# Monitor wall arm

**Who and why**
- For people at small desks who want the screen off the table and want to move it by hand. It must stay where they leave it.

**Volume and maker**
- 20,000 a year.
- We press, weld, machine, mould, coat and assemble in house. Regional suppliers sell us castings, forgings, extrusions, turned parts, springs and fasteners.

**Screens**
- 2.5 to 10 kg, with the centre of gravity 20 to 60 mm in front of the mounting face.
- VESA MIS-D mounting: 75 and 100 mm squares, M4.
- The installer matches the arm to the screen's weight on site, with one hand tool.

**Movement**
- Reach from wall to mounting face: at least 550 mm.
- Height travel: at least 240 mm.
- Swing: at least 80° to each side of straight out.
- Tilt: at least 10° each way. Screen turns from landscape to portrait.
- Once matched, the screen moves up or down with 10 to 40 N at mid height.

**Strength and mass**
- Under the heaviest screen at full reach, the arm leans it by no more than 2°, whichever way the screen faces.
- No lasting bend at 1.5 times the heaviest screen.
- At most 3.5 kg without the screen.

**Wall**
- Fixes to one timber stud or to masonry, with the installer's 8 mm screws.
- Covers at most 160 mm high by 70 mm wide.
- One person can hang it, and it cannot be lifted off by accident.

**Leads**
- Guides two leads of up to 8 mm along the arm.

**Use**
- Dry rooms, ten moves a day for ten years.

## Design

## What a heavy screen does at full reach

I design for 11 kg (108 N), a tenth above the brief. With the arm straight out, the screen's weight acts 702 mm from the wall: 108 N × 0.702 m = 76 N m, before the arm's own weight. With the elbow at a right angle, the inner link is twisted by 108 N × 0.501 m = 54 N m.

## Reach without a long lifting lever

| Question | Chosen | Alternative | Why it loses |
|---|---|---|---|
| Reach | Two 170 mm swing links and a 210 mm lift arm | Lift arm alone, 438 mm for 550 mm reach | 98 N × 0.438 m = 43 N m to balance, against 21 N m |
| Folding | Two links | One 340 mm link | Folded, it stands 340 mm to one side, not 170 mm |
| Keeping the screen level | Parallelogram | Single bar | The head would tilt through the arm's full 84° |
| Holding height | Gas spring with brake | Friction only | Friction must beat 98 N, so lifting takes over 196 N |
| Tilt | Ball cup centred 40 mm ahead of the plate | Hinge at the plate | 98 N × 60 mm = 5.9 N m to hold, against 2.0 N m |
| Wall fixing | Bracket first, arm hooked on | Base screwed on directly | One person must hold the arm while driving screws |

Reach is 31 + 170 + 170 + 250 + 41 = 662 mm. The lift runs from 52° up to 32° down: 210 × (sin 52° + sin 32°) = 277 mm.

## One spring for light and heavy screens

The spring pushes from a slider in the lower block to the far upper hinge pin. Moving the slider changes the spring's lever about the near upper hinge. With the arm level, the lever runs from 10.5 to 40.2 mm:

- Heaviest setting: 550 N × 40.2 / 210 = 105 N at the head.
- Lightest setting: 550 N × 10.5 / 210 = 27.5 N.

Allowing for the gas force's rise and the arm's own weight, I estimate 2.1 to 11.2 kg.

An M6 lead screw moves the slider 29.7 mm, turned from below with a 3 mm key. With the arm level the spring lies within 12° of square to the screw, so the key turns easily. The spring works between 184 and 237.5 mm of its 163 to 243 mm. The upper link's end edges stop the lift before the spring runs out of stroke.

## Four upright pivots that carry the moment

A 6 mm bolt cannot take the shoulder's 72 N m. A tubular pin, 15.95 mm outside and 8 mm inside, has a section modulus of 373 mm³, so 72,400 / 373 = 194 MPa, or 291 MPa at 1.5 times the load. The arm's own 2.8 kg adds under 50 MPa, so the pin stays well within the yield of quenched and tempered 42CrMo4, about 750 MPa. It is bonded into the lower member and runs greased in a reamed bore of the upper one. Bronze washers carry the weight. An M6 bolt and wave washer add drag.

## A cup that tilts near the screen's own weight

The plate's spherical cup sits between a plastic ring and an acetal disc. A wave washer presses them together. The backing disc is screwed hard onto a boss, so turning the screen does not loosen it. The cup's 38 mm opening meets the boss at 11.5° and ends the tilt.

## Hooking the arm on single-handed

The bracket is a 30 mm wide channel with two screw holes 78 mm apart, one above the other, so it fits one stud. Its sides rise as prongs. A lip of the base drops behind them with 6 mm of overlap, and a set screw behind a lower tab stops it from lifting.

## Leads

Each swing link has a duct about 15 × 14.5 mm under its braces. A trough below the lift arm has two 9 mm lanes.

## Materials and processes at 20,000 a year

| Pieces | Material | Process | What it asks of the shape |
|---|---|---|---|
| Base, swing links, end blocks, head guide | Aluminium A380 | Die cast, reamed, milled, powder coated | Draft, cored bores with stock, masked fits |
| Spring fork | Aluminium A380 | Die cast, reamed, tapped, tumbled | Small, with draft |
| Lift links, saddle, wall bracket | S355 sheet | Progressive stamping; powder or zinc | Inner bend radius of one thickness |
| Monitor plate | DC01, 2 mm | Blanked, drawn, pierced, powder coated | Round draw radius |
| Backing disc; thrust washers; badge | S355; phosphor bronze; aluminium 5052 | Stamped; zinc, tin, anodised | Flat |
| Pivot pins; slider | 42CrMo4; 11SMnPb30 | Turned; slider also milled | Chamfers |
| Hinge pins, lead screw | 23MnB4 | Cold headed, rolled | Low heads |
| Cable covers; trough; ring; disc | PP; ABS; HDPE; acetal | Moulded | Draft, even walls |

The covers are PP because surplus retaining compound from the pivots could crack ABS.

**Bought:** gas spring, flanged hinge bushes, hinge shims, wave washers, eye spacers, rivets, clinch nuts, clips, screws, nuts and plain washers.

## Order of assembly

1. Press bushes into both lift links. Rivet the saddle to the lower one and screw on the trough.
2. Put the slider in the fork, wind in the lead screw and peen its tip. Add the gas spring and its eye spacers.
3. Fit this set into the lower block, then pin the links and upper block, with a shim on each side of every hinge, picked to fill its play. A fixture holds the spring 6 mm in for the last two pins.
4. Stack the head and tighten its screw with thread locker.
5. Bond the pivot pins, stack base, links, lift arm and head, then fit the covers.
6. On site: bracket, arm, set screw.

## Check against the brief

| Target | Verdict |
|---|---|
| 2.5 to 10 kg, set with one tool | 2.1 to 11.2 kg estimated with the arm level; holding near the stops to be tested |
| Centre of gravity 20 to 60 mm ahead | To be tested; estimated to hold 13 to 90 mm at 11 kg |
| VESA 75 and 100 | Met, 4.6 mm holes |
| Reach 550 mm | Met, 662 mm |
| Height 240 mm | Met, 277 mm as drawn and 272 mm with the 50° stop that it needs, see below |
| Swing 80° | Met, 90° each way |
| Tilt 10°, portrait | Met, 11.5° and all round |
| 10 to 40 N up or down | To be tested. A 100 N brake would miss it below about 5 kg, so the spring has one of 180 N. In proportion between the slider's ends, the lever is 11.8 mm for 2.5 kg and 36.3 mm for 10 kg: 180 × 11.8 / 210 = 10.1 N and 180 × 36.3 / 210 = 31.1 N. That leaves 8.9 N at 10 kg for the friction of the shimmed hinges, which must be measured before ordering |
| Lean 2° | **Missed** with the screen facing sideways: about 2.6° estimated at 11 kg, 1.6° otherwise. The cup lets the user level it. The hinge shims, which these figures leave out, take up the lift hinges' side play, worth up to 4 × 0.2 mm / 51 mm = 0.9°, at some drag; the lean that is left must be recalculated and, if it is still over 2°, the lift links made stiffer |
| 1.5 times load | **Missed** at the mouths of the shoulder's bores and sharp edges of the base: about 190 MPa estimated against 160. Main sections hold by estimate, but no sum here shows it: their stresses must be worked out against yield; load test needed. Thicker walls there and rounded edges must bring it under 160 MPa; their size is to be worked out, and they add weight |
| 3.5 kg | Met as drawn, about 2.8 kg by volume; the thicker walls and any stiffer lift links may together add up to 0.7 kg |
| Wall area, one stud | Size met, 140 × 58 mm of 160 × 70 mm; the hold in stud and masonry is to be tested, see below |
| One person, no accidental lift-off | Met by bracket and set screw: the arm must rise 6 mm to unhook, and the screw's tip under the tab blocks that |
| Two 8 mm leads | Met: set diagonally in the duct, their centres can lie √(7² + 6.5²) = 9.6 mm apart and need 8 mm; the trough's lanes are 9 mm |
| Dry rooms, ten years | To be tested, above all the wear of the unbushed upright pivots over 10 × 365 × 10 = 36,500 moves; if they wear loose, their bores need bushes |

**Weak spots:**

- With the arm along the wall, each wall screw takes 108 N × 0.59 m / 78 mm = 0.8 kN of shear from the screen alone. With the arm straight out, the upper one, 112 mm above the base's foot, is pulled by about 76 N m / 112 mm = 0.7 kN. The stud or masonry must be sound. This fixing must be load-tested in masonry and in a stud behind plasterboard; if it gives, the holes must move apart and the base grows taller, to 160 mm at most.
- Head friction is fixed at the factory. A heavy screen whose weight lies well off centre may roll back from portrait, and tilting one may take 36 to 63 N at its edge (estimated). It must stay put, so a stronger wave washer is to be found by test; tilting gets heavier, but must still go by hand.
- At the heaviest setting, the spring tube may brush the saddle in the last 2° of lift. The upper link's end edge must therefore stop the lift at 50°, which leaves 210 × (sin 50° + sin 32°) = 272 mm of height.
- The shoulder bolt could work loose if overtightened, so it is drawn only until its wave washer is flat.

The model that follows doesn't have the shoulder's thicker walls and rounded edges, the 50° stop or the head's stronger wave washer yet. Its release waits for them, for a recalculated lean within 2°, for the measured hinge friction, for the main sections' stresses, for the load test at 1.5 times, for the tests of holding and life and for the wall test: a weak shoulder or wall fixing could drop a screen, and the rest are needs of the brief.

design.py (build123d, millimetres) builds the pieces and their assembly, and ends with product, the parts list, where each made piece names the folder of its shop programs. Its other words: bodies: what moves as one, the first standing still; joins: how the copies of a body hold; joints: a tree, each at 0 in the pose drawn; holds_by: the pair that keeps a setting, or hand, or load; stops: copies that meet at the end of a range; loops: pins that close a linkage; couples: gears, screws, belts and cables; order: each copy with the way it comes from, and how far; show: about six seconds of the product at work; stands: false if it is held, hung or bolted down; mounted: what a wall, door or bench holds; set: formed after fitting; carries: the load of its use; yearly: how many are made in a year; spec: the ratings, loads, sizes and flows of such a product. Part 1 of 2:

FILE: design.py
"""Wall arm for one monitor: two swing links, a gas-spring parallelogram and a ball-cup head."""
from math import atan2, cos, degrees, hypot, radians, sin, sqrt, tan

from build123d import *


SHOULDER, ELBOW, WRIST, NECK = -54, -23, 2, -15
SLOPE_UP, SLOPE_DOWN = 52, -32  # lower stop
DRAFT, CORE_DRAFT, CORNER_R = 2, 1.8, 0.8

# Upright pivots
BARREL_R, NECK_R, BARREL_H, CROWN_R = 13, 12, 54.5, 7
PIN_D, PIN_BORE, PIN_IN, PIN_PLAY, GREASE_Z, GREASE_DEPTH = 16, 8, 34, 0.05, (15, 26), 0.3
BORE_DEPTH, CORE_D, FLOOR = 39, 15.2, 3.5
THRUST_T, THRUST_BORE, BOLT_HOLE, SEAT_D, SEAT_DEPTH, NUT_AF, NUT_POCKET = 1.5, 16.3, 6.6, 13.2, 10, 10.3, 8
WASHER, WASHER_T, WAVE_T = (6.4, 12), 1.6, 0.5  # ISO 7089 and DIN 137, for M6

# Base
BASE_H, BASE_W, BASE_T, BASE_END_R, BASE_EDGE_R, BASE_WALL, BASE_SIDE, BASE_Z = 140, 58, 18, 24, 9, 3.5, 5.5, 2
RECESS_W, RECESS_TOP, RECESS_FLOOR, HOLLOW_DEPTH = 38, 130, 15.5, 13
BOSS_Y, BOSS_TOP, BOSS_FOOT, BOSS_R, BOSS_FLARE = -31, 78, 21, 13, 10
BADGE_W, BADGE_H, BADGE_T, BADGE_Y, BADGE_Z, BADGE_LEAN = 25, 15, 0.5, -19.5, 10.5, 24
# Wall bracket, and the hook, keys and set screw that grip it
BRACKET_W, BRACKET_T, BRACKET_DEPTH, BRACKET_L, LAG_D, LAG_Z = 30, 3, 12, 94, 8.5, (34, 112)
LOCK_ANGLE, TAB_W, TAB_L, TAB_RELIEF, LOCK_Y, LOCK_BOSS, LOCK_L = 60, 17, 8.5, 1, -5.5, 7, 20
HOOK_Z, HOOK_LAP, HOOK_RIB, HOOK_LIP, GUSSET_T = 121, 6, 7, 5.8, 3
SLOT_CUTTER, SLOT_W, SLOT_RUN, SLOT_Z = 22, 6.5, 9, (HOOK_Z - 6.3, HOOK_Z - 2.8)  # the undercut behind the hook's lip
KEY_Z, KEY_T, KEY_GAP, KEY_LEAD, KEY_CUTTER, SEAT_STOCK = (40, 102), 5.5, BRACKET_W + 0.4, 2.5, 6, 0.3
GUARD_Z, GUARD_GAP = 14.5, TAB_W + 4  # two ribs that pass the bracket's tab and refuse its prongs, should it be fixed upside down
NUT_SLOT, SLOT_DRAFT = (10.1, 14), 1.2  # holds the shoulder's nut

# Swing links
LINK_L, LINK_NECK, LINK_TOP, LINK_H, LINK_MID, LINK_HALF, HEEL_W = 170, 7, 54, 60, 27, 12.9, 21
HOLLOW_W, HOLLOW_X, LINK_ROOF, BRACE_Z, BRACE_T, BRACES, BRACE_END = 16, (12.5, LINK_L - 10.5), 3.5, 24, 2.5, 8, 25
COVER_T, COVER_RIB, COVER_SCREWS, COVER_BOSS, COVER_THREAD, WINDOW_L, WINDOW_END = 2.5, (1.6, 4), (17.5, LINK_L - 17.5), 7, 8, 26, 36

# End blocks of the lift arm
HINGE_X, HINGE_GAP, HINGE_D, CHEEK_EDGE, CHEEK_BACK, CHEEK_HALF = 20, 51, 6, 8, 5, 20.5
LOWER_PIN_Z, LOWER_H, LOWER_SEAT, UPPER_PIN_Z, UPPER_H, UPPER_FOOT_R = 16, 79.5, 66.5, 11, 80, 2
HINGE_HEAD, HINGE_GRIP, HINGE_KNURL, HINGE_L = (7.5, 1.5), 2 * CHEEK_HALF + 0.5, 3.5, 45
CLIP_GROOVE, CLIP_D, CLIP_T = 5, 11, 0.7  # DIN 6799
FORK_FLOOR, FORK_HALF, PAD_HALF, PAD_FLOOR, PAD_H, FORK_CUTTER = 8, 17, 14, 11.5, 8, 6
BUSH_D, BUSH_L, BUSH_FLANGE, BUSH_T, END_PLAY = 8, 4, 12, 1, 0.2  # ISO 3547 flanged bush; a shim fills the end play

# Lift links: x runs along the link from its near hinge, z across it
LIFT_L, SHEET, UPPER_WEB, UPPER_DEPTH, UPPER_END = 210, 2, 9, 28, 7.5
NEAR_NOTCH, FAR_NOTCH = (4, 20), (2, 12)  # clear the barrels: root from the hinge, and width or radius
LOWER_WEB, LOWER_WEB_ENDS, LOWER_SIDE, EAR_DEPTH, EAR_L = -3, (88, 186), 24, 8.5, 51.5
RIVETS, SADDLE_WEB, SADDLE_ENDS = ((20.5, 0), (47, -3.5)), -15, (25, 42)
BEND_RELIEF = (6.5, 3.5, 3)  # at both ends of the lower link's web: width, depth past the bend and radius
KEY_NOTCH = (35.5, 8, 3.5)  # in the saddle's web, for the key of the lead screw: root, width and radius
RIVET_D, RIVET_HOLE, RIVET_SINK, CLINCH_HOLE = 3, 3.2, 5.2, 4.2  # DIN 661 rivet and M3 clinch nut
TROUGH_W, TROUGH_DEPTH, TROUGH_RISE, TROUGH_WALL, TROUGH_SCREWS, TROUGH_WELL = 30, 20, 2, 2.5, (100, 150), 6.2
TROUGH_SIDE = ((172, TROUGH_RISE), (157, -TROUGH_DEPTH), (93, -TROUGH_DEPTH), (77, -9), (94, -8), (103, TROUGH_RISE))
TROUGH_POST, TROUGH_SEAT = 5.8, 16

# Weight adjuster (z along the lead screw, zero on its lug) and gas spring
LEAD_X, LEAD_Z, LEAD_LEAN, LEAD_D, LEAD_PITCH, LEAD_HOLE, LEAD_PLAY = 30.5, 21, 14, 6, 1, 6.4, 0.2
JOURNAL_D, JOURNAL_L, COLLAR_D, COLLAR_T, PEEN_D, PEEN_T, LEAD_KEY, LEAD_SOCKET = 6.2, 12, 10, 2, 7.5, 1.2, 3, 3.5
RIB_HALF, RIB_GAP, LUG_T, LUG_NOSE, RAIL, RAIL_L, RELIEF, RELIEF_W = 5.2, 3.8, 5, 6.5, 4.6, 39.5, 6.2, 4
SLIDER_D, SLIDER_L, SLIDER_FLAT, SLIDER_SINK, SLIDER_TRAVEL, SLIDER_SET = 10, 16, 12, 7, 29.7, 0.5
CLEVIS_L, CLEVIS_GAP, CLEVIS_EYE, CLEVIS_NECK, CLEVIS_BOSS = 22, 12, 14, 8, 12
SPRING_L, SPRING_STROKE, TUBE_D, TUBE_L, ROD_D, STUD_L, EYE_L, EYE_W, EYE_BORE, SPACER_L = 205, 80, 18, 120, 8, 7, 16, 8, 8, 8

# Head: z is the cup's axis, zero on the monitor face
VESA, VESA_HOLE, KEYHOLE_D, KEYHOLE_RISE = (100, 75), 4.6, 9, 6.5  # VESA MIS-D, for M4
PLATE_R, PLATE_T, CUP_R, CUP_CENTRE = 57, 2, 62, 40
DISC_R, DISC_RIM, BACKING_D, BACKING_T, BACKING_Z, STUD_D, STUD_CIRCLE = 33, 1.7, 52, 3, -10.5, 4, 38
TILT_SPRING = (42, 51, 0.9)
CUP_OPENING, TILT, DISC_LAND, DISC_T, RING_RADII, RING_T = 38, 11.5, 31, 3.2, (33.5, 37.5), 2
HEAD_X, HEAD_Z, DISH_R, DISH_T, DISH_LIP, GUIDE_BOSS_D, GUIDE_THREAD = 41, 33, 40, 3.5, -13, 11.5, 16

# Sizes that follow from those
NUT_SEAT = PIN_IN + FLOOR  # below the face of a pivot's lower member
TAB_ROOT = BRACKET_L + TAB_RELIEF  # from the bracket's top edge to the start of its tab's bend
LOCK_Z = HOOK_Z - TAB_ROOT - 2 * BRACKET_T * tan(radians(LOCK_ANGLE / 2)) + (LOCK_Y - 1.9) / tan(radians(LOCK_ANGLE))  # the set screw's tip
UPPER_HALF, LOWER_HALF = FORK_HALF - BUSH_T - END_PLAY, PAD_HALF - BUSH_T - END_PLAY
STOP_FACE = CHEEK_EDGE - PAD_HALF * tan(radians(DRAFT)) + 0.05  # a pad's end, from its hinge
SLIDER_Z, LEAD_END, LEAD_GROOVE = COLLAR_T + SLIDER_D / 2 + SLIDER_SET, COLLAR_T + SLIDER_D + SLIDER_TRAVEL, -LUG_T - WASHER_T - LEAD_PLAY
DISC_FACE = BACKING_Z - TILT_SPRING[2]
SPRING_OPEN, RAIL_STOCK = CLEVIS_L + SPRING_L + EYE_L, 0.4
PLATE_HOLES = [(s * side / 2, -side / 2) for side in VESA for s in (1, -1)]
KEYHOLES = [(s * VESA[1] / 2, VESA[1] / 2) for s in (1, -1)]
ADJUSTER = Pos(LEAD_X, 0, LEAD_Z) * Rot(0, -LEAD_LEAN, 0)
BADGE = Pos(0, BADGE_Y, BADGE_Z) * Rot(90 + BADGE_LEAN, 0, 0)
CUP = Plane((HEAD_X, 0, HEAD_Z), x_dir=(0, 1, 0), z_dir=(1, 0, 0))
BOTTOM, TOP = (Align.CENTER, Align.CENTER, Align.MIN), (Align.CENTER, Align.CENTER, Align.MAX)


def outline(points):
    """A polygon through (x, y) or (x, y, corner radius)."""
    with BuildSketch() as shape:
        Polygon(*[p[:2] for p in points], align=None)
        for x, y, radius in (p for p in points if len(p) == 3):
            fillet(shape.vertices().sort_by_distance((x, y, 0))[0], radius)
    return shape.face()


def turned(points):
    """A solid of revolution about z, from its (r, z) outline."""
    with BuildPart() as solid:
        revolve(Plane.XZ * outline(points))
    return solid.part


def tube(bore, outside, length):
    return turned([(bore / 2, 0), (outside / 2, 0), (outside / 2, length), (bore / 2, length)])


def cored(d, depth, draft=CORE_DRAFT, corner=CORNER_R):
    """A tapered core that enters at z = 0 and goes down."""
    foot = (d / 2 - depth * tan(radians(draft)), -depth)
    return turned([(0, 0), (d / 2, 0), (*foot, corner) if corner else foot, (0, -depth)])


def nut_well(depth):
    """A round well that enters at z = 0 and rises to a hexagon for the pivot nut."""
    with BuildPart() as well:
        add(cored(CORE_D, depth - NUT_POCKET, corner=0), rotation=(180, 0, 0))
        with BuildSketch(Plane.XY.offset(depth - NUT_POCKET)):
            RegularPolygon(NUT_AF / 2 + NUT_POCKET * tan(radians(DRAFT)), 6, major_radius=False)
        extrude(amount=NUT_POCKET, taper=DRAFT)
    return well.part


def bulged(z0, r0, z1, r1, mid, r_mid, crown, foot=0):
    """Half outline of a barrel or a link: widest at mid, with a rounded top."""
    with BuildSketch() as shape:
        with BuildLine():
            TangentArc((r_mid, mid), (r0, z0), tangent=(-0.02, -1))
            TangentArc((r_mid, mid), (r1, z1), tangent=(-0.02, 1))
            Polyline((r0, z0), (0, z0), (0, z1), (r1, z1))
        make_face()
        fillet(shape.vertices().sort_by_distance((r1, z1, 0))[0], crown)
        if foot:
            fillet(shape.vertices().sort_by_distance((r0, z0, 0))[0], foot)
    return shape.face()


def oval(end_inset=0, side_inset=0):
    """The base's outline: two end arcs and two long side arcs."""
    r, half, z = BASE_END_R - end_inset, BASE_W / 2 - side_inset, BASE_H / 2 - BASE_END_R
    lean = 2 * atan2(half - r, z)
    x, rise = r * cos(lean), z + r * sin(lean)
    with BuildSketch() as shape:
        with BuildLine():
            for s in (1, -1):
                ThreePointArc((s * x, -rise), (s * half, 0), (s * x, rise))
                ThreePointArc((-x, s * rise), (0, s * (z + r)), (x, s * rise))
        make_face()
    return Pos(0, BASE_H / 2) * shape.face()


def channel(side, half, web, way, t=SHEET):
    """A sheet channel. The web's outer face lies at z = web, the sides run from it along way; side starts and ends on the bend."""
    root, x0, x1 = web + way * 2 * t, side[0][0], side[-1][0]
    with BuildPart() as part:
        with BuildSketch(Plane.YZ.offset(x0)):
            with Locations((0, root + way * t)):
                RectangleRounded(2 * half, 6 * t, 2 * t)
                RectangleRounded(2 * (half - t), 4 * t, t, mode=Mode.SUBTRACT)
            split(bisect_by=Plane((0, root, 0), z_dir=(0, -way, 0)))
        extrude(amount=x1 - x0, dir=(1, 0, 0))
        with BuildSketch(Plane.XZ.offset(half - t), Plane.XZ.offset(-half)):
            add(outline(side))
        extrude(amount=t, dir=(0, -1, 0))
    return part.part


def on_sphere(radius, r):
    """The point (r, z) of a sphere about the cup's centre."""
    return r, CUP_CENTRE - sqrt(radius**2 - r**2)


def make_base(machined=True):
    depth, face = HOLLOW_DEPTH, BOSS_TOP - 1
    with BuildPart() as boss:
        half = outline([(0, BOSS_FOOT), (BOSS_R - 2.3, BOSS_FOOT, 8), (BOSS_R, BOSS_TOP + 8, 6), (0, BOSS_TOP + 8)])
        with BuildSketch(Plane.XZ.offset(-BOSS_Y)):
            add(half)
            mirror(about=Plane.YZ)
        extrude(amount=BOSS_Y + depth, taper=-BOSS_FLARE)
        revolve(Plane.XZ.offset(-BOSS_Y) * half, Axis((0, BOSS_Y, 0), (0, 0, -1)), 180)
    with BuildPart() as recess:
        with BuildSketch(Plane.XZ.offset(RECESS_FLOOR)):
            add(outline([(-RECESS_W / 2, face - 5), (RECESS_W / 2, face - 5), (RECESS_W / 2 - 4, RECESS_TOP, 15), (4 - RECESS_W / 2, RECESS_TOP, 15)]))
        extrude(amount=-BOSS_Y, taper=-25)
        split(bisect_by=Plane((0, BOSS_Y, face), z_dir=(0, -tan(radians(DRAFT)), 1)))
    with BuildPart() as hollow:
        with BuildSketch(Plane.XZ):
            add(oval(BASE_WALL, BASE_SIDE))
        extrude(amount=depth, taper=2 * DRAFT)
        fillet(hollow.faces().sort_by(Axis.Y)[0].edges(), BASE_EDGE_R - BASE_WALL)
        # Hook rib with its gusset, the keys that flank the bracket, the guard ribs and the set screw's boss
        with BuildSketch(Plane.XZ):
            with Locations((0, HOOK_Z + HOOK_RIB / 2 - SEAT_STOCK)):
                Rectangle(BASE_W, HOOK_RIB)
            with Locations((0, HOOK_Z)):
                Rectangle(GUSSET_T, BASE_H - HOOK_Z, align=(Align.CENTER, Align.MIN))
            with Locations(*[(s * (KEY_GAP + BASE_W) / 2, z) for s in (1, -1) for z in KEY_Z]):
                RectangleRounded(BASE_W + 2 * SEAT_STOCK, KEY_T, 0.3)
            with Locations(*[(s * (GUARD_GAP + BASE_W) / 2, GUARD_Z) for s in (1, -1)]):
                RectangleRounded(BASE_W, GUSSET_T, 1)
            RectangleRounded(10, 2 * LOCK_BOSS, 2)
        extrude(amount=BASE_T, taper=-DRAFT, mode=Mode.SUBTRACT)
        fillet(hollow.edges(Select.NEW).filter_by(lambda e: e.center().Y < -1), CORNER_R)
    with BuildPart() as pocket:
        with BuildSketch(Plane.XZ.offset(depth)), Locations((0, (BOSS_FOOT + face - 3) / 2)):
            RectangleRounded(2 * BOSS_R - 2, face - 3 - BOSS_FOOT, 5)
        extrude(amount=-BOSS_Y - NECK_R - depth + 0.5, taper=4 * DRAFT)
        fillet(pocket.faces().sort_by(Axis.Y)[0].edges(), 1.5)
    with BuildPart() as slot:
        # Holds the pivot nut by two flats and, in its pointed end, by two more
        nose = NUT_AF / 2 / cos(radians(30))
        with BuildSketch(Plane.XZ.offset(nose - BOSS_Y)), Locations((0, BOSS_TOP - NUT_SEAT - 0.05)):
            RectangleRounded(*NUT_SLOT, 0.3, align=(Align.CENTER, Align.MAX))
        extrude(amount=BOSS_Y - nose + depth, taper=-SLOT_DRAFT)
        for s in (1, -1):
            split(bisect_by=Plane((0, BOSS_Y - nose, 0), z_dir=(s * tan(radians(30)), 1, 0)))
    with BuildPart() as base:
        with BuildSketch(Plane.XZ):
            add(oval())
        extrude(amount=BASE_T, taper=2 * DRAFT)
        fillet(base.faces().sort_by(Axis.Y)[0].edges(), BASE_EDGE_R)
        add(boss.part)
        fillet(base.faces().filter_by(Plane.XZ).sort_by(Axis.Y)[0].inner_wires()[0].edges(), 2.5)
        add(recess.part, mode=Mode.SUBTRACT)
        # Flat seat for the thrust washer
        with BuildSketch(Plane.XY.offset(BOSS_TOP)), Locations((0, BOSS_Y)):
            Circle(NECK_R)
            Rectangle(2 * NECK_R, -BOSS_Y - RECESS_FLOOR + 1, align=(Align.CENTER, Align.MIN))
        extrude(amount=-2)
        # Pad for the badge, with its recess
        with BuildSketch(Plane(BADGE)):
            Ellipse(BADGE_W / 2 + 1.2, BADGE_H / 2 + 1.2)
        with BuildSketch(Plane.XZ.offset(5)), Locations((0, BADGE_Z + 1)):
            Ellipse(BADGE_W / 2 + 2.5, BADGE_H / 2 + 2.5)
        loft()
        with BuildSketch(Plane(BADGE)):
            Ellipse(BADGE_W / 2 + 0.2, BADGE_H / 2 + 0.2)
        extrude(amount=BADGE_T, dir=(0, 1, 0), mode=Mode.SUBTRACT)
        add(hollow.part, mode=Mode.SUBTRACT)
        add(pocket.part, mode=Mode.SUBTRACT)
        add(slot.part, mode=Mode.SUBTRACT)
        # Lead-ins on the keys
        with BuildSketch(Plane.XZ), Locations(*[(0, z) for z in KEY_Z]):
            Rectangle(KEY_GAP + 2 * KEY_LEAD, 3 * KEY_T)
        extrude(amount=KEY_LEAD + 1, taper=45, mode=Mode.SUBTRACT)
        with Locations((0, BOSS_Y, BOSS_TOP)):
            add(cored(CORE_D, PIN_IN), mode=Mode.SUBTRACT)
            if machined:
                Cylinder(PIN_D / 2, PIN_IN, align=TOP, mode=Mode.SUBTRACT)
                Cylinder(BOLT_HOLE / 2, NUT_SEAT + 2, align=TOP, mode=Mode.SUBTRACT)
        if machined:
            with Locations((0, LOCK_Y, 0)):
                Cylinder(2.5, LOCK_BOSS + 1, align=BOTTOM, mode=Mode.SUBTRACT)  # M5
            with Locations(*[(0, 0, z) for z in KEY_Z]):
                Box(KEY_GAP, 2 * (HOOK_LIP + SLOT_W), KEY_T + 3, mode=Mode.SUBTRACT)
            # The hook: a flat seat for the bracket's top edge, and an undercut that leaves an upright lip for its prongs
            with BuildSketch(Plane.XZ), Locations((0, HOOK_Z - KEY_CUTTER / 2)):
                SlotCenterToCenter(KEY_GAP, KEY_CUTTER)
            extrude(amount=HOOK_LIP + 0.5, mode=Mode.SUBTRACT)
            with BuildSketch(Plane.XZ.offset(HOOK_LIP)), Locations((0, sum(SLOT_Z) / 2)):
                RectangleRounded(SLOT_CUTTER + 2 * SLOT_RUN, SLOT_CUTTER + SLOT_Z[1] - SLOT_Z[0], SLOT_CUTTER / 2)
            extrude(amount=SLOT_W, mode=Mode.SUBTRACT)
    return base.part


def make_badge():
    with BuildPart() as badge:
        with BuildSketch():
            Ellipse(BADGE_W / 2, BADGE_H / 2)
        extrude(amount=BADGE_T)
    return badge.part


def bracket_side():
    """It rises past the web as an upright prong, with a lead-in for the base's lip."""
    root = 2 * BRACKET_T
    return [(0, root), (1.5 - HOOK_LAP, root), (-HOOK_LAP, root + 1.5), (-HOOK_LAP, BRACKET_DEPTH, 2), (BRACKET_L, BRACKET_DEPTH, 2), (BRACKET_L, root)]


def make_wall_bracket():
    """A channel with its back on z = 0, the wall, and x downward from its top edge; the set screw wedges behind its tab"""
    with BuildPart() as bracket:
        add(channel(bracket_side(), BRACKET_W / 2, 0, 1, BRACKET_T))
        root, axis = Plane.YZ * Pos(0, BRACKET_T / 2, TAB_ROOT) * Face.make_rect(TAB_W, BRACKET_T), Axis((TAB_ROOT, 0, 2 * BRACKET_T), (0, -1, 0))
        extrude(root, -TAB_RELIEF)
        revolve(root, axis, LOCK_ANGLE)
        extrude(root.rotate(axis, LOCK_ANGLE), TAB_L)
        with Locations(*[(HOOK_Z - z, 0) for z in LAG_Z]):
            Hole(LAG_D / 2)  # for the installer's 8 mm lag screws
    return bracket.part


def brace_pockets():
    """Outlines of the pockets between a link's diagonal braces."""
    bay, w, g, r = (LINK_L - 2 * BRACE_END) / BRACES, HOLLOW_W / 2 - 0.5, BRACE_T / sqrt(2), 1.8
    near, far = ([(x, -w, r), (BRACE_END + bay - g, -w, r), (BRACE_END - g, w, r), (x, w, r)] for x in (HOLLOW_X[0] + 0.5, LINK_L - HOLLOW_X[1] + 1))
    middle = [[(x - bay + g, -s * w, r), (x + bay - g, -s * w, r), (x, s * (w - g), r)][::s] for x, s in ((BRACE_END + i * bay, (-1) ** i) for i in range(1, BRACES))]
    return [outline(points) for points in (near, *middle, [(LINK_L - x, y, r) for x, y, r in far[::-1]])]

def make_swing_link(machined=True):
    """From the near pivot along x to the far one; the near barrel hangs down, the far one stands up."""
    ledge = LINK_NECK + COVER_T
    with BuildPart() as hollow:
        # Cable duct, and above it the braces that carry the link's twist
        with BuildSketch(Plane.XY.offset(LINK_NECK)), Locations((sum(HOLLOW_X) / 2, 0)):
            RectangleRounded(HOLLOW_X[1] - HOLLOW_X[0], HOLLOW_W, 2.5)
        extrude(amount=BRACE_Z - LINK_NECK, taper=1.5)
        for pocket in brace_pockets():
            extrude(Pos(0, 0, BRACE_Z) * pocket, LINK_TOP - LINK_ROOF - BRACE_Z, taper=1.5)
        fillet(hollow.edges().group_by(Axis.Z)[-1], CORNER_R)
        # The far barrel's wall, and the bosses for the cover's screws
        with BuildSketch(Plane.XY.offset(LINK_NECK)), Locations((LINK_L, 0)):
            Circle(HOLLOW_X[0])
        extrude(amount=LINK_TOP, taper=-1, mode=Mode.SUBTRACT)
        with BuildSketch(Plane.XY.offset(ledge)):
            for pivot, screw in zip((0, LINK_L), COVER_SCREWS):
                SlotCenterPoint((pivot, 0), (screw, 0), COVER_BOSS)
        extrude(amount=LINK_TOP, taper=-1.2, mode=Mode.SUBTRACT)
    with BuildPart() as link:
        with BuildSketch(Plane.YZ):
            add(bulged(LINK_NECK, LINK_HALF - 1.9, LINK_TOP, LINK_HALF - 3.4, LINK_MID, LINK_HALF, CROWN_R + 1))
            mirror(about=Plane.YZ)
        extrude(amount=LINK_L)
        revolve(Plane.XZ * bulged(0, NECK_R, BARREL_H, NECK_R - 0.7, LINK_MID, BARREL_R, CROWN_R))
        revolve(Plane.XZ * Pos(LINK_L, 0) * bulged(LINK_NECK, NECK_R - 0.7, LINK_H, NECK_R, LINK_MID, BARREL_R, 0.5), Axis((LINK_L, 0, 0), (0, 0, 1)))
        # Square heel between the near barrel's neck and the link
        with BuildSketch(Plane.XY.offset(LINK_NECK)):
            RectangleRounded(HOLLOW_X[0] - 0.2, HEEL_W, 1.5, align=(Align.MIN, Align.CENTER))
        extrude(amount=-LINK_NECK, taper=DRAFT)
        add(hollow.part, mode=Mode.SUBTRACT)
        add(cored(CORE_D, BARREL_H - SEAT_DEPTH - FLOOR), rotation=(180, 0, 0), mode=Mode.SUBTRACT)
        with Locations((0, 0, BARREL_H)):
            add(cored(SEAT_D, SEAT_DEPTH, DRAFT, 0), mode=Mode.SUBTRACT)
        with Locations((LINK_L, 0, LINK_NECK)):
            add(nut_well(LINK_H - NUT_SEAT - LINK_NECK), mode=Mode.SUBTRACT)
        with Locations((LINK_L, 0, LINK_H)):
            add(cored(CORE_D, PIN_IN), mode=Mode.SUBTRACT)
            if machined:
                Cylinder(PIN_D / 2, PIN_IN, align=TOP, mode=Mode.SUBTRACT)
        if machined:
            Cylinder(PIN_D / 2, BORE_DEPTH, align=BOTTOM, mode=Mode.SUBTRACT)
            with Locations((0, 0, 0), (LINK_L, 0, 0)):
                Cylinder(BOLT_HOLE / 2, LINK_H, align=BOTTOM, mode=Mode.SUBTRACT)
            with Locations(*[(x, 0, ledge) for x in COVER_SCREWS]):
                Cylinder(1.5, COVER_THREAD, align=BOTTOM, mode=Mode.SUBTRACT)  # M3
    return link.part


def make_cable_cover():
    """Closes a link from below; the cables enter through a notch at each end, and a rib stiffens the other edge."""
    with BuildPart() as cover:
        with BuildSketch():
            with Locations((LINK_L / 2, 0)):
                RectangleRounded(LINK_L - 2 * HOLLOW_X[0] - 0.6, HOLLOW_W - 0.6, 2.2)
            with Locations((WINDOW_END, HOLLOW_W / 3), (LINK_L - WINDOW_END, HOLLOW_W / 3)):
                RectangleRounded(WINDOW_L, HOLLOW_W, 4, mode=Mode.SUBTRACT)
        extrude(amount=COVER_T)
        with BuildSketch(Plane.XY.offset(COVER_T)), Locations((LINK_L / 2, 0.3 - HOLLOW_W / 2)):
            Rectangle(LINK_L - 2 * COVER_SCREWS[0], COVER_RIB[0], align=(Align.CENTER, Align.MIN))
        extrude(amount=COVER_RIB[1], taper=1)
        with Locations(*[Plane((x, 0, 0), z_dir=(0, 0, -1)) for x in COVER_SCREWS]):
            CounterSinkHole(1.7, 3.36, counter_sink_angle=90)
    return cover.part


def pivot_pin_outline():
    r, top, foot = (PIN_D - PIN_PLAY) / 2, THRUST_T + BORE_DEPTH - 1, 1 - PIN_IN
    waist = [(r, GREASE_Z[1]), (r - GREASE_DEPTH, GREASE_Z[1] - 1), (r - GREASE_DEPTH, GREASE_Z[0] + 1), (r, GREASE_Z[0])]
    return [(PIN_BORE / 2, top), (r - 0.6, top), (r, top - 1), *waist, (r, foot + 1), (r - 0.6, foot), (PIN_BORE / 2, foot)]


def make_pivot_pin():
    """From quenched and tempered tube; bonded in below z = 0, running above it in grease, which its waist stores."""
    return turned(pivot_pin_outline())


def make_thrust_washer():
    return tube(THRUST_BORE, 2 * NECK_R, THRUST_T)


def fork(pin_z):
    """The two cheeks of an end block, for a lower hinge at pin_z; thick pads guide the narrower link."""
    z0, z1, front = pin_z - CHEEK_EDGE, pin_z + HINGE_GAP + CHEEK_EDGE - 1, HINGE_X + CHEEK_EDGE
    lean, stock = CHEEK_HALF * tan(radians(DRAFT)), 1
    with BuildPart() as gap:
        with BuildSketch(Plane.YZ.offset(FORK_FLOOR)):
            Rectangle(2 * (PAD_HALF - stock), 3 * z1)
            with Locations((0, pin_z + PAD_H + 1)):
                Rectangle(2 * (FORK_HALF - stock), z1, align=(Align.CENTER, Align.MIN))
        extrude(amount=front, taper=-DRAFT)
        fillet(gap.faces().sort_by(Axis.X)[0].edges().filter_by(Axis.Z), stock)
    with BuildPart() as cheeks:
        loft([Plane.XZ.offset(y) * outline([(back, z0 + cut, 2), (front - cut, z0 + cut, 4), (front - cut, z1 - cut, 4), (back, z1 - cut, 2)])
              for y, back, cut in ((0, 2 - NECK_R, 0), (CHEEK_HALF, CHEEK_BACK, lean))], ruled=True)
        fillet(cheeks.faces().sort_by(Axis.Y)[0].edges(), 1.2)
        mirror(about=Plane.XZ)
        add(gap.part, mode=Mode.SUBTRACT)
    return cheeks.part


def fork_passes(pin_z):
    """(floor, y, from z, to z) of each pass of the cutter that finishes the cheeks."""
    r, step = FORK_CUTTER / 2, pin_z + PAD_H
    return [(floor, s * (half - r), z0, z1) for s in (1, -1) for floor, half, z0, z1 in (
        (FORK_FLOOR, FORK_HALF, pin_z + HINGE_GAP + CHEEK_EDGE + r, step + r), (PAD_FLOOR, PAD_HALF, pin_z - CHEEK_EDGE - r, step + r))]


def fork_cuts(pin_z):
    """What machining takes from the cheeks."""
    with BuildPart() as cuts:
        for floor, y, z0, z1 in fork_passes(pin_z):
            with BuildSketch(Plane.YZ.offset(floor)):
                SlotCenterPoint((y, (z0 + z1) / 2), (y, z1), FORK_CUTTER)
            extrude(amount=HINGE_X + CHEEK_EDGE)
        with Locations((HINGE_X, 0, pin_z), (HINGE_X, 0, pin_z + HINGE_GAP)):
            Cylinder(HINGE_D / 2, 2 * CHEEK_HALF, rotation=(90, 0, 0))
    return cuts.part


def on_adjuster(across, along):
    """The lower block's (x, z) of a point beside the lead screw."""
    p = Vector(LEAD_X, LEAD_Z) + Vector(across, along).rotate(Axis.Z, LEAD_LEAN)
    return p.X, p.Y


def make_lower_block(machined=True):
    with BuildPart() as rib:
        # Lug for the lead screw, tied round the lower hinge pin, and two rails for the slider
        heel, shelf, crest = on_adjuster(-RELIEF, -LUG_T), on_adjuster(RAIL_STOCK - RAIL, RELIEF_W - 0.8), on_adjuster(RAIL_STOCK - RAIL, RAIL_L)
        with BuildSketch(Plane.XZ):
            add(outline([(0, LOWER_PIN_Z - CHEEK_EDGE), (heel[0], LOWER_PIN_Z - CHEEK_EDGE + 1, 4), heel, (*on_adjuster(LUG_NOSE, -LUG_T), 0.5),
                         on_adjuster(LUG_NOSE, 0.3), shelf, crest, (0, crest[1] + 0.6)]))
        extrude(amount=2 * RIB_HALF, both=True)
        with BuildSketch(Plane.YZ.offset(on_adjuster(LUG_NOSE, -LUG_T)[0])):
            Rectangle(2 * RIB_HALF, 4 * LOWER_H)
        extrude(amount=-2 * HINGE_X, taper=-1.2, mode=Mode.INTERSECT)
        with BuildSketch(Plane.YZ.offset(NECK_R - 2)):
            with Locations((0, shelf[1] + 0.55 + LOWER_H / 2), (0, heel[1] + 0.4 - LOWER_H / 2)):
                RectangleRounded(RIB_GAP, LOWER_H, 1)
        extrude(amount=HINGE_X, taper=-DRAFT, mode=Mode.SUBTRACT)
    with BuildPart() as block:
        revolve(Plane.XZ * bulged(0, NECK_R, LOWER_H, NECK_R - 0.7, LOWER_H / 2, BARREL_R, CROWN_R))
        add(fork(LOWER_PIN_Z))
        add(rib.part)
        add(cored(CORE_D, LOWER_SEAT - FLOOR), rotation=(180, 0, 0), mode=Mode.SUBTRACT)
        with Locations((0, 0, LOWER_H)):
            add(cored(SEAT_D, LOWER_H - LOWER_SEAT, CORE_DRAFT, 0), mode=Mode.SUBTRACT)
        if machined:
            add(fork_cuts(LOWER_PIN_Z), mode=Mode.SUBTRACT)
            Cylinder(PIN_D / 2, BORE_DEPTH, align=BOTTOM, mode=Mode.SUBTRACT)
            Cylinder(BOLT_HOLE / 2, LOWER_H, align=BOTTOM, mode=Mode.SUBTRACT)
            with Locations(ADJUSTER * Pos(-RELIEF, 0, 0)):
                Box(RELIEF + LUG_NOSE + 1, 2 * RIB_HALF + 2, RELIEF_W, align=(Align.MIN, Align.CENTER, Align.MIN), mode=Mode.SUBTRACT)
            with Locations(ADJUSTER * Pos(-RAIL, 0, 0)):
                Box(RAIL, 2 * RIB_HALF + 2, RAIL_L + 1, align=(Align.MIN, Align.CENTER, Align.MIN), mode=Mode.SUBTRACT)
            with Locations(ADJUSTER):
                Cylinder(LEAD_HOLE / 2, LUG_T, align=TOP, mode=Mode.SUBTRACT)
    return block.part


def make_upper_block(machined=True):
    with BuildPart() as block:
        revolve(Plane.XZ * bulged(0, NECK_R - 0.3, UPPER_H, NECK_R, UPPER_H / 2, BARREL_R, 0.5, UPPER_FOOT_R))
        add(fork(UPPER_PIN_Z))
        add(nut_well(UPPER_H - NUT_SEAT), mode=Mode.SUBTRACT)
        with Locations((0, 0, UPPER_H)):
            add(cored(CORE_D, PIN_IN), mode=Mode.SUBTRACT)
            if machined:
                Cylinder(PIN_D / 2, PIN_IN, align=TOP, mode=Mode.SUBTRACT)
                Cylinder(BOLT_HOLE / 2, UPPER_H, align=TOP, mode=Mode.SUBTRACT)
        if machined:
            add(fork_cuts(UPPER_PIN_Z), mode=Mode.SUBTRACT)
    return block.part


def upper_side():
    """Its end edges are the lift's stops: the near one on the lower block's floor, the far one on the upper block's pads."""
    root, far, gap = UPPER_WEB - 2 * SHEET, LIFT_L + UPPER_END, HINGE_X - FORK_FLOOR
    down, up = radians(SLOPE_DOWN), radians(SLOPE_UP)
    knee = Vector(-STOP_FACE, PAD_H + 3 - HINGE_GAP).rotate(Axis.Z, -SLOPE_UP)
    return [(-UPPER_END, root), (-UPPER_END, (gap - UPPER_END * cos(down)) / sin(down), 4), ((-gap - UPPER_DEPTH * sin(down)) / cos(down), -UPPER_DEPTH, 2),
            (LIFT_L - (STOP_FACE + UPPER_DEPTH * sin(up)) / cos(up), -UPPER_DEPTH, 1), (LIFT_L + knee.X, knee.Y, 4), (far, -UPPER_END, 4), (far, root)]


def lower_side():
    root, edge, (x0, x1), r = LOWER_WEB + 2 * SHEET, LOWER_WEB + 1, LOWER_WEB_ENDS, CHEEK_EDGE
    relief, top, radius = BEND_RELIEF[0], root + BEND_RELIEF[1], BEND_RELIEF[2]
    return [(x0, root), (x0, top, radius), (x0 - relief, top, radius), (x0 - relief, edge, 1),
            (EAR_L, edge, 1), (EAR_L, -EAR_DEPTH, 4), (-3.5, -EAR_DEPTH, 5), (-r, -2.5, 5), (-r, 3.5, 6),
            (18, LOWER_SIDE, 4), (LIFT_L - 6, LOWER_SIDE, 4), (LIFT_L + r, 2, 6), (LIFT_L + r, -r, 7.5), (LIFT_L - r, -r, 6), (LIFT_L - 15, edge, 2),
            (x1 + relief, edge, 1), (x1 + relief, top, radius), (x1, top, radius), (x1, root)]


def saddle_side():
    root, (x0, x1), ((ax, az), (bx, bz)), r = SADDLE_WEB + 2 * SHEET, SADDLE_ENDS, RIVETS, 4.5
    return [(x0, root), (x0, root + 2, 3), (ax - r, az - r, 3), (ax - r, az + r, 4), (ax + r, az + r, 3), (x0 + 5, bz, 3), (bx - 2 * r, bz, 3),
            (bx - r, bz + r, 3), (bx + r, bz + r, 4), (bx + r, bz - r - 0.5, 4), (x1, root + 2.5, 2), (x1, root)]


def make_upper_link():
    with BuildPart() as link:
        add(channel(upper_side(), UPPER_HALF, UPPER_WEB, -1))
        with BuildSketch():
            with Locations((-UPPER_END, 0)):
                RectangleRounded(2 * (UPPER_END + NEAR_NOTCH[0]), NEAR_NOTCH[1], 2)
            with Locations((LIFT_L + sum(FAR_NOTCH), 0)):
                Circle(FAR_NOTCH[1])
        extrude(amount=UPPER_WEB, mode=Mode.SUBTRACT)
        with Locations(Plane.XZ), Locations((0, 0), (LIFT_L, 0)):
            Hole(BUSH_D / 2)
    return link.part


def make_lower_link():
    with BuildPart() as link:
        add(channel(lower_side(), LOWER_HALF, LOWER_WEB, 1))
        with Locations(Plane.XZ):
            with Locations((0, 0), (LIFT_L, 0)):
                Hole(BUSH_D / 2)
            with Locations(*RIVETS):
                Hole(RIVET_HOLE / 2)
        with Locations(*[(x, 0) for x in TROUGH_SCREWS]):
            Hole(CLINCH_HOLE / 2)
    return link.part


def make_saddle():
    """Riveted between the lower link's ears, which it ties together."""
    with BuildPart() as saddle:
        add(channel(saddle_side(), LOWER_HALF - SHEET, SADDLE_WEB, 1))
        with BuildSketch(Plane.XY.offset(SADDLE_WEB)), Locations((KEY_NOTCH[0], 0)):
            RectangleRounded(*KEY_NOTCH, align=(Align.MAX, Align.CENTER))
        extrude(amount=SHEET, mode=Mode.SUBTRACT)
        with Locations(*[Plane((x, s * (LOWER_HALF - 2 * SHEET), z), z_dir=(0, -s, 0)) for x, z in RIVETS for s in (1, -1)]):
            CounterSinkHole(RIVET_HOLE / 2, RIVET_SINK / 2, SHEET, 90)
    return saddle.part


def make_cable_trough():
    """Hangs from z = 0 on two slim posts, with a lane for a 9 mm lead on each side; its walls rise to the link's corners."""
    half, low, wall = TROUGH_W / 2, TROUGH_W / 2 - (TROUGH_DEPTH + TROUGH_RISE) * tan(radians(1)), TROUGH_WALL
    with BuildPart() as trough:
        with BuildSketch(Plane.YZ):
            add(outline([(-half, TROUGH_RISE), (-low, -TROUGH_DEPTH, 2.5), (low, -TROUGH_DEPTH, 2.5), (half, TROUGH_RISE), (half - wall, TROUGH_RISE),
                         (low - wall, wall - TROUGH_DEPTH, 1), (wall - low, wall - TROUGH_DEPTH, 1), (wall - half, TROUGH_RISE)]))
        extrude(amount=LIFT_L, dir=(1, 0, 0))
        extrude(Plane.XZ * outline(TROUGH_SIDE), half, both=True, mode=Mode.INTERSECT)
        with Locations(*[(x, 0, wall - TROUGH_SEAT) for x in TROUGH_SCREWS]):
            add(cored(TROUGH_WELL + 2.4, TROUGH_DEPTH + wall - TROUGH_SEAT, -1, 0))
        fillet(trough.edges(Select.NEW).filter_by_position(Axis.Z, 1 - TROUGH_DEPTH, -1), CORNER_R)
        with Locations(*[(x, 0) for x in TROUGH_SCREWS]):
            add(cored(TROUGH_POST, TROUGH_SEAT, -1, 0))
            add(cored(3.4, TROUGH_DEPTH, -0.6, 0), mode=Mode.SUBTRACT)
            with Locations((0, 0, -TROUGH_SEAT)):
                add(cored(TROUGH_WELL, TROUGH_DEPTH, -1, 0), mode=Mode.SUBTRACT)
    return trough.part


def hinge_pin_outline():
    (head_d, head_t), knurl, shank = HINGE_HEAD, HINGE_D / 2 + 0.05, HINGE_D / 2 - 0.025
    return [(0, head_t), (head_d / 2 - 1.5, head_t), (head_d / 2 - 0.4, head_t - 0.4), (head_d / 2, head_t - 1), (head_d / 2, 0), (knurl, 0), (knurl, -HINGE_KNURL),
            (shank, -HINGE_KNURL - 0.2), (shank, 1.8 - HINGE_L), (shank - 0.8, -HINGE_L), (0, -HINGE_L)]


def clip_groove(z):
    """For a clip whose upper face lies at z."""
    return Pos(0, 0, z - CLIP_T - 0.05) * tube(CLIP_GROOVE, CLIP_D, CLIP_T + 0.05)


def make_hinge_pin():
    """Knurled under its head, grooved for a clip beyond the far cheek, and pointed to find its way."""
    with BuildPart() as pin:
        add(turned(hinge_pin_outline()))
        add(clip_groove(-HINGE_GRIP), mode=Mode.SUBTRACT)
    return pin.part


def lead_screw_outline(r, tip):
    """Journal, collar and a shank of radius r, which ends in the points of tip."""
    journal, collar = JOURNAL_D / 2, COLLAR_D / 2
    return [(0, -JOURNAL_L), (journal - 0.3, -JOURNAL_L), (journal, 0.3 - JOURNAL_L), (journal, 0), (collar - 0.3, 0), (collar, 0.3),
            (collar, COLLAR_T - 0.3), (collar - 0.3, COLLAR_T), (r, COLLAR_T), *tip]


def make_lead_screw(peened=True):
    """Its collar stands on the lug and its clip lies under it. Collar and peened tip stop the slider, so the key's force stays in the screw"""
    r, top, end = LEAD_D / 2, LEAD_END + PEEN_T, LEAD_END + PEEN_T * (PEEN_D / LEAD_D) ** 2
    tip = [(r, LEAD_END), (PEEN_D / 2, LEAD_END), (PEEN_D / 2, top), (0, top)] if peened else [(r, end), (0, end)]
    with BuildPart() as screw:
        add(turned(lead_screw_outline(r, tip)))  # M6 above the collar
        add(clip_groove(LEAD_GROOVE), mode=Mode.SUBTRACT)
        with BuildSketch(Plane.XY.offset(-JOURNAL_L)):
            RegularPolygon(LEAD_KEY / 2, 6, major_radius=False)
        extrude(amount=LEAD_SOCKET, mode=Mode.SUBTRACT)
    return screw.part


def make_spring_fork(machined=True):
    """Screws onto the gas spring's stud, straddles the rails, swings on the greased slider and passes between the saddle's ears"""
    end, root = CLEVIS_L if machined else CLEVIS_L + 0.5, CLEVIS_L - STUD_L
    with BuildPart() as clevis:
        with BuildSketch():
            with Locations((CLEVIS_L + 0.5, 0)):
                RectangleRounded(2 * CLEVIS_L, SLIDER_L, 1, align=(Align.MAX, Align.CENTER))
            with Locations((root, 0)):
                RectangleRounded(2 * CLEVIS_L, CLEVIS_GAP, 1, align=(Align.MAX, Align.CENTER), mode=Mode.SUBTRACT)
        extrude(amount=CLEVIS_EYE, both=True, taper=1.5)
        with BuildSketch(Plane.XZ):
            add(outline([(0, 0), (end, 0), (end, CLEVIS_BOSS / 2), (root + 1, CLEVIS_BOSS / 2), (root - 3, CLEVIS_NECK / 2, 2), (0, CLEVIS_NECK / 2)]))
            mirror(about=Plane.XZ)
            Circle(CLEVIS_EYE / 2)
        extrude(amount=SLIDER_L, both=True, mode=Mode.INTERSECT)
        if machined:
            with Locations(Plane.XZ):
                Hole(SLIDER_D / 2)
            with Locations(Plane.YZ.offset(end)):
                Hole(3, STUD_L + 1)  # M6
    return clevis.part


def make_slider():
    """A trunnion nut along y: its flat rides on the rails, its ends carry the spring fork"""
    with BuildPart() as slider:
        Cylinder(SLIDER_D / 2 - 0.03, SLIDER_L, rotation=(90, 0, 0))
        chamfer(slider.edges().filter_by(GeomType.CIRCLE), 0.3)
        with Locations((0.05 - RAIL, 0, 0)):
            Box(SLIDER_D, SLIDER_FLAT, SLIDER_D, align=(Align.MAX, Align.CENTER, Align.CENTER), mode=Mode.SUBTRACT)
        with Locations(Plane((0, 0, -SLIDER_D / 2), z_dir=(0, 0, -1))):
            CounterSinkHole(LEAD_D / 2, SLIDER_SINK / 2, counter_sink_angle=90)  # M6, sunk over the thread's run-out
    return slider.part


def plate_outline():
    """A disc with two forked ears above and two round ears below."""
    x, r = VESA[0] / 2, VESA_HOLE / 2
    with BuildSketch() as shape:
        Circle(PLATE_R)
        add(outline([(22, 42), (43, 22), (x + 8.5, x - 3, 8), (x + 8.5, x + 5.5, 3.5), (x + r, x + 5.5, 2), (x + r, x - r, r - 0.05), (x - r, x - r, r - 0.05), (x - r, x + 6.5, 2)]))
        add(outline([(23, -43), (70.5, -70.5, 7.5), (43, -23)]))
        mirror(about=Plane.YZ)
        fillet([v for v in shape.vertices() if abs(hypot(v.X, v.Y) - PLATE_R) < 1e-4 and min(abs(v.X), abs(v.Y)) > 10], 18)
    return shape.face()


def keyhole():
    with BuildSketch() as shape:
        SlotCenterPoint((0, KEYHOLE_RISE / 2), (0, 0), VESA_HOLE)
        with Locations((0, KEYHOLE_RISE)):
            Circle(KEYHOLE_D / 2)
    return shape.face()


def cup_side(offset):
    """All that lies in front of the plate's face (offset 0) or of its back (offset PLATE_T)."""
    r, edge = CUP_R + offset, 2 * PLATE_R
    mouth = (sqrt(r**2 - (CUP_CENTRE + offset) ** 2), -offset)
    with BuildPart() as side:
        with BuildSketch(Plane.XZ) as section:
            with BuildLine():
                RadiusArc((0, CUP_CENTRE - r), mouth, -r)
                Polyline(mouth, (edge, -offset), (edge, 20), (0, 20), (0, CUP_CENTRE - r))
            make_face()
            fillet(section.vertices().sort_by_distance((*mouth, 0))[0], 2.5 * PLATE_T - offset)
        revolve()
    return side.part

def make_monitor_plate():
    with BuildPart() as plate:
        add(cup_side(PLATE_T))
        add(cup_side(0), mode=Mode.SUBTRACT)
        with BuildSketch():
            add(plate_outline())
            Circle(CUP_OPENING / 2, mode=Mode.SUBTRACT)  # its edge stops the tilt on the guide's boss
            with Locations(*PLATE_HOLES):
                Circle(VESA_HOLE / 2, mode=Mode.SUBTRACT)
            with Locations(*KEYHOLES):
                add(keyhole(), mode=Mode.SUBTRACT)
        extrude(amount=CUP_R, both=True, mode=Mode.INTERSECT)
    return plate.part


def make_bearing_ring():
    (r0, r1), front, back = RING_RADII, CUP_R + PLATE_T, CUP_R + PLATE_T + RING_T
    with BuildPart() as ring:
        with BuildSketch(Plane.XZ):
            with BuildLine():
                for radius in (front, back):
                    RadiusArc(on_sphere(radius, r0), on_sphere(radius, r1), -radius)
                for r in RING_RADII:
                    Line(on_sphere(front, r), on_sphere(back, r))
            make_face()
        revolve()
    return ring.part


def make_bearing_disc():
    """The wave washer presses its land into the cup, outside the sweep of the cup's opening. A heavy screen lays it against the backing disc, so it cannot rock."""
    rim, heel, back, r = on_sphere(CUP_R, DISC_R), on_sphere(CUP_R, DISC_LAND), DISC_FACE - DISC_T, BACKING_D / 2 + 0.4
    bore, lip = GUIDE_BOSS_D / 2 + 0.25, BACKING_Z + 0.4
    with BuildPart() as disc:
        with BuildSketch(Plane.XZ):
            with BuildLine():
                RadiusArc(heel, rim, -CUP_R)
                Polyline(rim, (DISC_R, rim[1] + DISC_RIM), (r + 0.5, lip), (r, DISC_FACE), (bore, DISC_FACE), (bore, back), (r - 2, back), (r + 2, heel[1]), heel)
            make_face()
        revolve()
        with Locations((0, 0, DISC_FACE)), PolarLocations(STUD_CIRCLE / 2, 4):
            Cylinder(STUD_D / 2 - 0.2, BACKING_T, align=BOTTOM)  # key it to the backing disc, and centre the wave washer
    return disc.part


def make_backing_disc():
    """Screwed down hard on the guide's boss."""
    with BuildPart() as disc:
        add(tube(BOLT_HOLE, BACKING_D, BACKING_T))
        with PolarLocations(STUD_CIRCLE / 2, 4):
            Hole(STUD_D / 2)
    return disc.part


def make_head_guide(machined=True):
    """A barrel on the last pivot, with the dish that seats the bearing ring"""
    seat, boss, floor, axis = CUP_R + PLATE_T + RING_T, GUIDE_BOSS_D / 2, NECK_R - 1, Axis(CUP.origin, CUP.z_dir)
    barrel = bulged(1, NECK_R, BARREL_H, NECK_R - 0.7, LINK_MID, BARREL_R - 0.4, CROWN_R)
    with BuildPart() as guide:
        with BuildSketch(Plane.YZ):
            add(barrel)
            mirror(about=Plane.YZ)
        extrude(amount=HEAD_X + DISH_LIP - 1, taper=-1.2)
        revolve(Plane.YZ * barrel, Axis.Z, 180)
        Cylinder(NECK_R - 0.5, 1.5, align=BOTTOM)
        with BuildSketch(CUP * Plane.XZ.location):
            with BuildLine():
                back = RadiusArc(on_sphere(seat + DISH_T, 0), on_sphere(seat + DISH_T, DISH_R - 0.2), -seat - DISH_T)
                Polyline(back @ 1, (DISH_R, DISH_LIP), (0, DISH_LIP), back @ 0)
            make_face()
        revolve(axis=axis)
        # Bowl, a pocket in it, and the boss for the backing disc
        with BuildSketch(CUP * Plane.XZ.location):
            with BuildLine():
                bowl = RadiusArc(on_sphere(seat, 0), on_sphere(seat, RING_RADII[1] + 0.1), -seat)
                Polyline(bowl @ 1, (RING_RADII[1] + 0.3, DISH_LIP), (0, DISH_LIP), bowl @ 0)
            make_face()
        revolve(axis=axis, mode=Mode.SUBTRACT)
        with BuildSketch(Plane.YZ.offset(floor)), Locations((0, BARREL_H / 2 + 1.5)):
            RectangleRounded(2 * (NECK_R - 3), BARREL_H - 12, 4)
        extrude(amount=HEAD_X + DISH_LIP - floor, taper=-2 * DRAFT, mode=Mode.SUBTRACT)
        with BuildSketch(CUP.offset(BACKING_Z)):
            Circle(boss)
        extrude(amount=floor - HEAD_X - BACKING_Z, taper=-CORE_DRAFT)
        fillet(guide.faces().filter_by(Plane.YZ).sort_by_distance((floor, 0, 10))[0].edges(), CORNER_R)
        with Locations(CUP * Pos(0, 0, BACKING_Z)):
            add(cored(4.6, GUIDE_THREAD), mode=Mode.SUBTRACT)
        add(cored(CORE_D, BARREL_H - SEAT_DEPTH - FLOOR), rotation=(180, 0, 0), mode=Mode.SUBTRACT)
        with Locations((0, 0, BARREL_H + 1)):
            add(cored(SEAT_D, SEAT_DEPTH + 1, DRAFT, 0), mode=Mode.SUBTRACT)
        if machined:
            Cylinder(PIN_D / 2, BORE_DEPTH, align=BOTTOM, mode=Mode.SUBTRACT)
            Cylinder(BOLT_HOLE / 2, BARREL_H, align=BOTTOM, mode=Mode.SUBTRACT)
            with Locations(CUP * Pos(0, 0, BACKING_Z)):
                Cylinder(3, GUIDE_THREAD, align=TOP, mode=Mode.SUBTRACT)  # M6
    return guide.part


# Bought parts
def make_spring_tube():
    bore = ROD_D / 2 - 0.02  # its seal grips the rod
    return turned([(0, -STUD_L), (3, -STUD_L), (3, 0), (TUBE_D / 2, 0, 3), (TUBE_D / 2, TUBE_L, 2), (bore, TUBE_L), (bore, 5), (0, 5)])


def make_spring_rod():
    with BuildPart() as rod:
        Cylinder(HINGE_D + 0.4, EYE_W, rotation=(90, 0, 0))
        with BuildSketch(Plane.YZ):
            Circle(ROD_D / 2 - 0.01)
        extrude(amount=TUBE_L - SPRING_L - EYE_L - 25)
        Cylinder(EYE_BORE / 2, EYE_W, rotation=(90, 0, 0), mode=Mode.SUBTRACT)
    return rod.part


def make_eye_spacer():
    """Its shoulder stands on z = 0, the eye's face, and its pilot is pressed into the eye."""
    bore, pilot, end = HINGE_D / 2 + 0.05, EYE_BORE / 2 + 0.02, 0.1 - EYE_W / 2
    return turned([(bore, SPACER_L), (BUSH_FLANGE / 2, SPACER_L), (BUSH_FLANGE / 2, 0), (pilot, 0), (pilot, end), (bore, end)])


def make_hinge_bush():
    """Its flange stands on z = 0, the link's outer face."""
    bore, tight = HINGE_D / 2 + 0.02, BUSH_D / 2 + 0.02
    return turned([(bore, BUSH_T), (BUSH_FLANGE / 2, BUSH_T), (BUSH_FLANGE / 2, 0), (tight, 0), (tight, BUSH_T - BUSH_L), (bore, BUSH_T - BUSH_L)])


def make_clip():
    with BuildPart() as clip:
        add(tube(CLIP_GROOVE, CLIP_D, CLIP_T))
        Box(CLIP_D, 4.1, CLIP_D, align=(Align.MIN, Align.CENTER, Align.CENTER), mode=Mode.SUBTRACT)
    return clip.part


def make_rivet():
    """As set: its countersunk head lies flush inside the saddle, and its tail is snapped round on z = 0."""
    r, head = RIVET_D / 2, RIVET_SINK / 2
    return turned([(0, 1.5), (head + 0.2, 1.5, 1.4), (head + 0.2, 0), (r, 0), (r, head - r - 2 * SHEET), (head, -2 * SHEET), (0, -2 * SHEET)])


def make_clinch_nut():
    return turned([(1.5, 1.5), (3.15, 1.5), (3.15, 0), (CLINCH_HOLE / 2, 0), (CLINCH_HOLE / 2, -0.9), (1.5, -0.9)])


def socketed(body, z, key, depth):
    with BuildPart() as screw:
        add(body)
        with BuildSketch(Plane.XY.offset(z)):
            RegularPolygon(key / 2, 6, major_radius=False)
        extrude(amount=-depth, mode=Mode.SUBTRACT)
    return screw.part


def make_button_screw(d, length):
    head, high, key = {3: (5.7, 1.65, 2), 6: (10.5, 3.3, 4)}[d]
    with BuildPart() as screw:
        with BuildSketch(Plane.XZ):
            with BuildLine():
                Polyline((0.6 * key, high), (0, high), (0, -length), (0.4 * d, -length), (d / 2, 0.1 * d - length), (d / 2, 0), (head / 2, 0), (head / 2, 0.15 * high))
                RadiusArc((head / 2, 0.15 * high), (0.6 * key, high), -d)
            make_face()
        revolve()
    return socketed(screw.part, high, key, 0.6 * high)


def make_cap_screw(length):
    return socketed(turned([(0, 6), (4.5, 6), (5, 5.4), (5, 0), (3, 0), (3, 0.6 - length), (2.4, -length), (0, -length)]), 6, 5, 3.3)


def make_cover_screw():
    return socketed(turned([(0, 0), (3.36, 0), (1.5, -1.86), (1.5, -8), (0, -8)]), 0, 2, 1.1)


def make_set_screw():
    return socketed(turned([(0, 0), (2.5, 0), (2.5, 0.6 - LOCK_L), (1.9, -LOCK_L), (0, -LOCK_L)]), 0, 2.5, 3)


def make_lock_nut():
    with BuildPart() as nut:
        with BuildSketch():
            RegularPolygon(5, 6, major_radius=False)
        extrude(amount=5.2)
        add(turned([(0, 5.2), (4.7, 5.2), (4, 7), (0, 7)]))
        Hole(3)
    return nut.part


# Places
FLIP, TO_FRONT, TO_BACK = Rot(180, 0, 0), Rot(90, 0, 0), Rot(-90, 0, 0)
wall = Pos(0, 0, BASE_Z)
seat_1 = wall * Pos(0, BOSS_Y, BOSS_TOP) * Rot(0, 0, 90)
inner = wall * Pos(0, BOSS_Y, BOSS_TOP + THRUST_T) * Rot(0, 0, SHOULDER)
seat_2 = inner * Pos(LINK_L, 0, LINK_H)
outer = seat_2 * Pos(0, 0, THRUST_T) * Rot(0, 0, ELBOW)
seat_3 = outer * Pos(LINK_L, 0, LINK_H)
lower = seat_3 * Pos(0, 0, THRUST_T) * Rot(0, 0, WRIST)
lower_link = lower * Pos(HINGE_X, 0, LOWER_PIN_Z) * Rot(0, -SLOPE_UP, 0)
upper_link = Pos(0, 0, HINGE_GAP) * lower_link
hinges = [link * Pos(x, 0, 0) for x in (0, LIFT_L) for link in (lower_link, upper_link)]
upper = hinges[2] * Rot(0, SLOPE_UP, 0) * Pos(HINGE_X, 0, -UPPER_PIN_Z) * Rot(0, 0, 180)
seat_4 = upper * Pos(0, 0, UPPER_H)
guide = seat_4 * Pos(0, 0, THRUST_T) * Rot(0, 0, NECK - 180)
cup = guide * Location(CUP)
seats = [seat_1, seat_2, seat_3, seat_4]
bolt_seats = [seat * Pos(0, 0, THRUST_T + (LOWER_SEAT if seat is seat_3 else BARREL_H - SEAT_DEPTH)) for seat in seats]
adjuster = lower * ADJUSTER
anchor = adjuster * Pos(0, 0, SLIDER_Z)
span = (anchor.inverse() * hinges[3]).position
spring = anchor * Rot(0, -degrees(atan2(span.Z, span.X)), 0)

if __name__ == "__main__":
    link, cover, pivot_pin, thrust = make_swing_link(), make_cable_cover(), make_pivot_pin(), make_thrust_washer()
    bush, hinge_pin, washer, bolt = make_hinge_bush(), make_hinge_pin(), tube(*WASHER, WASHER_T), make_cap_screw(100)
    assembly = Compound(children=[
        wall * make_base(),  # Base-1
        wall * Location(Plane((0, 0, HOOK_Z), x_dir=(0, 0, -1), z_dir=(0, -1, 0))) * make_wall_bracket(),  # Wall bracket-1
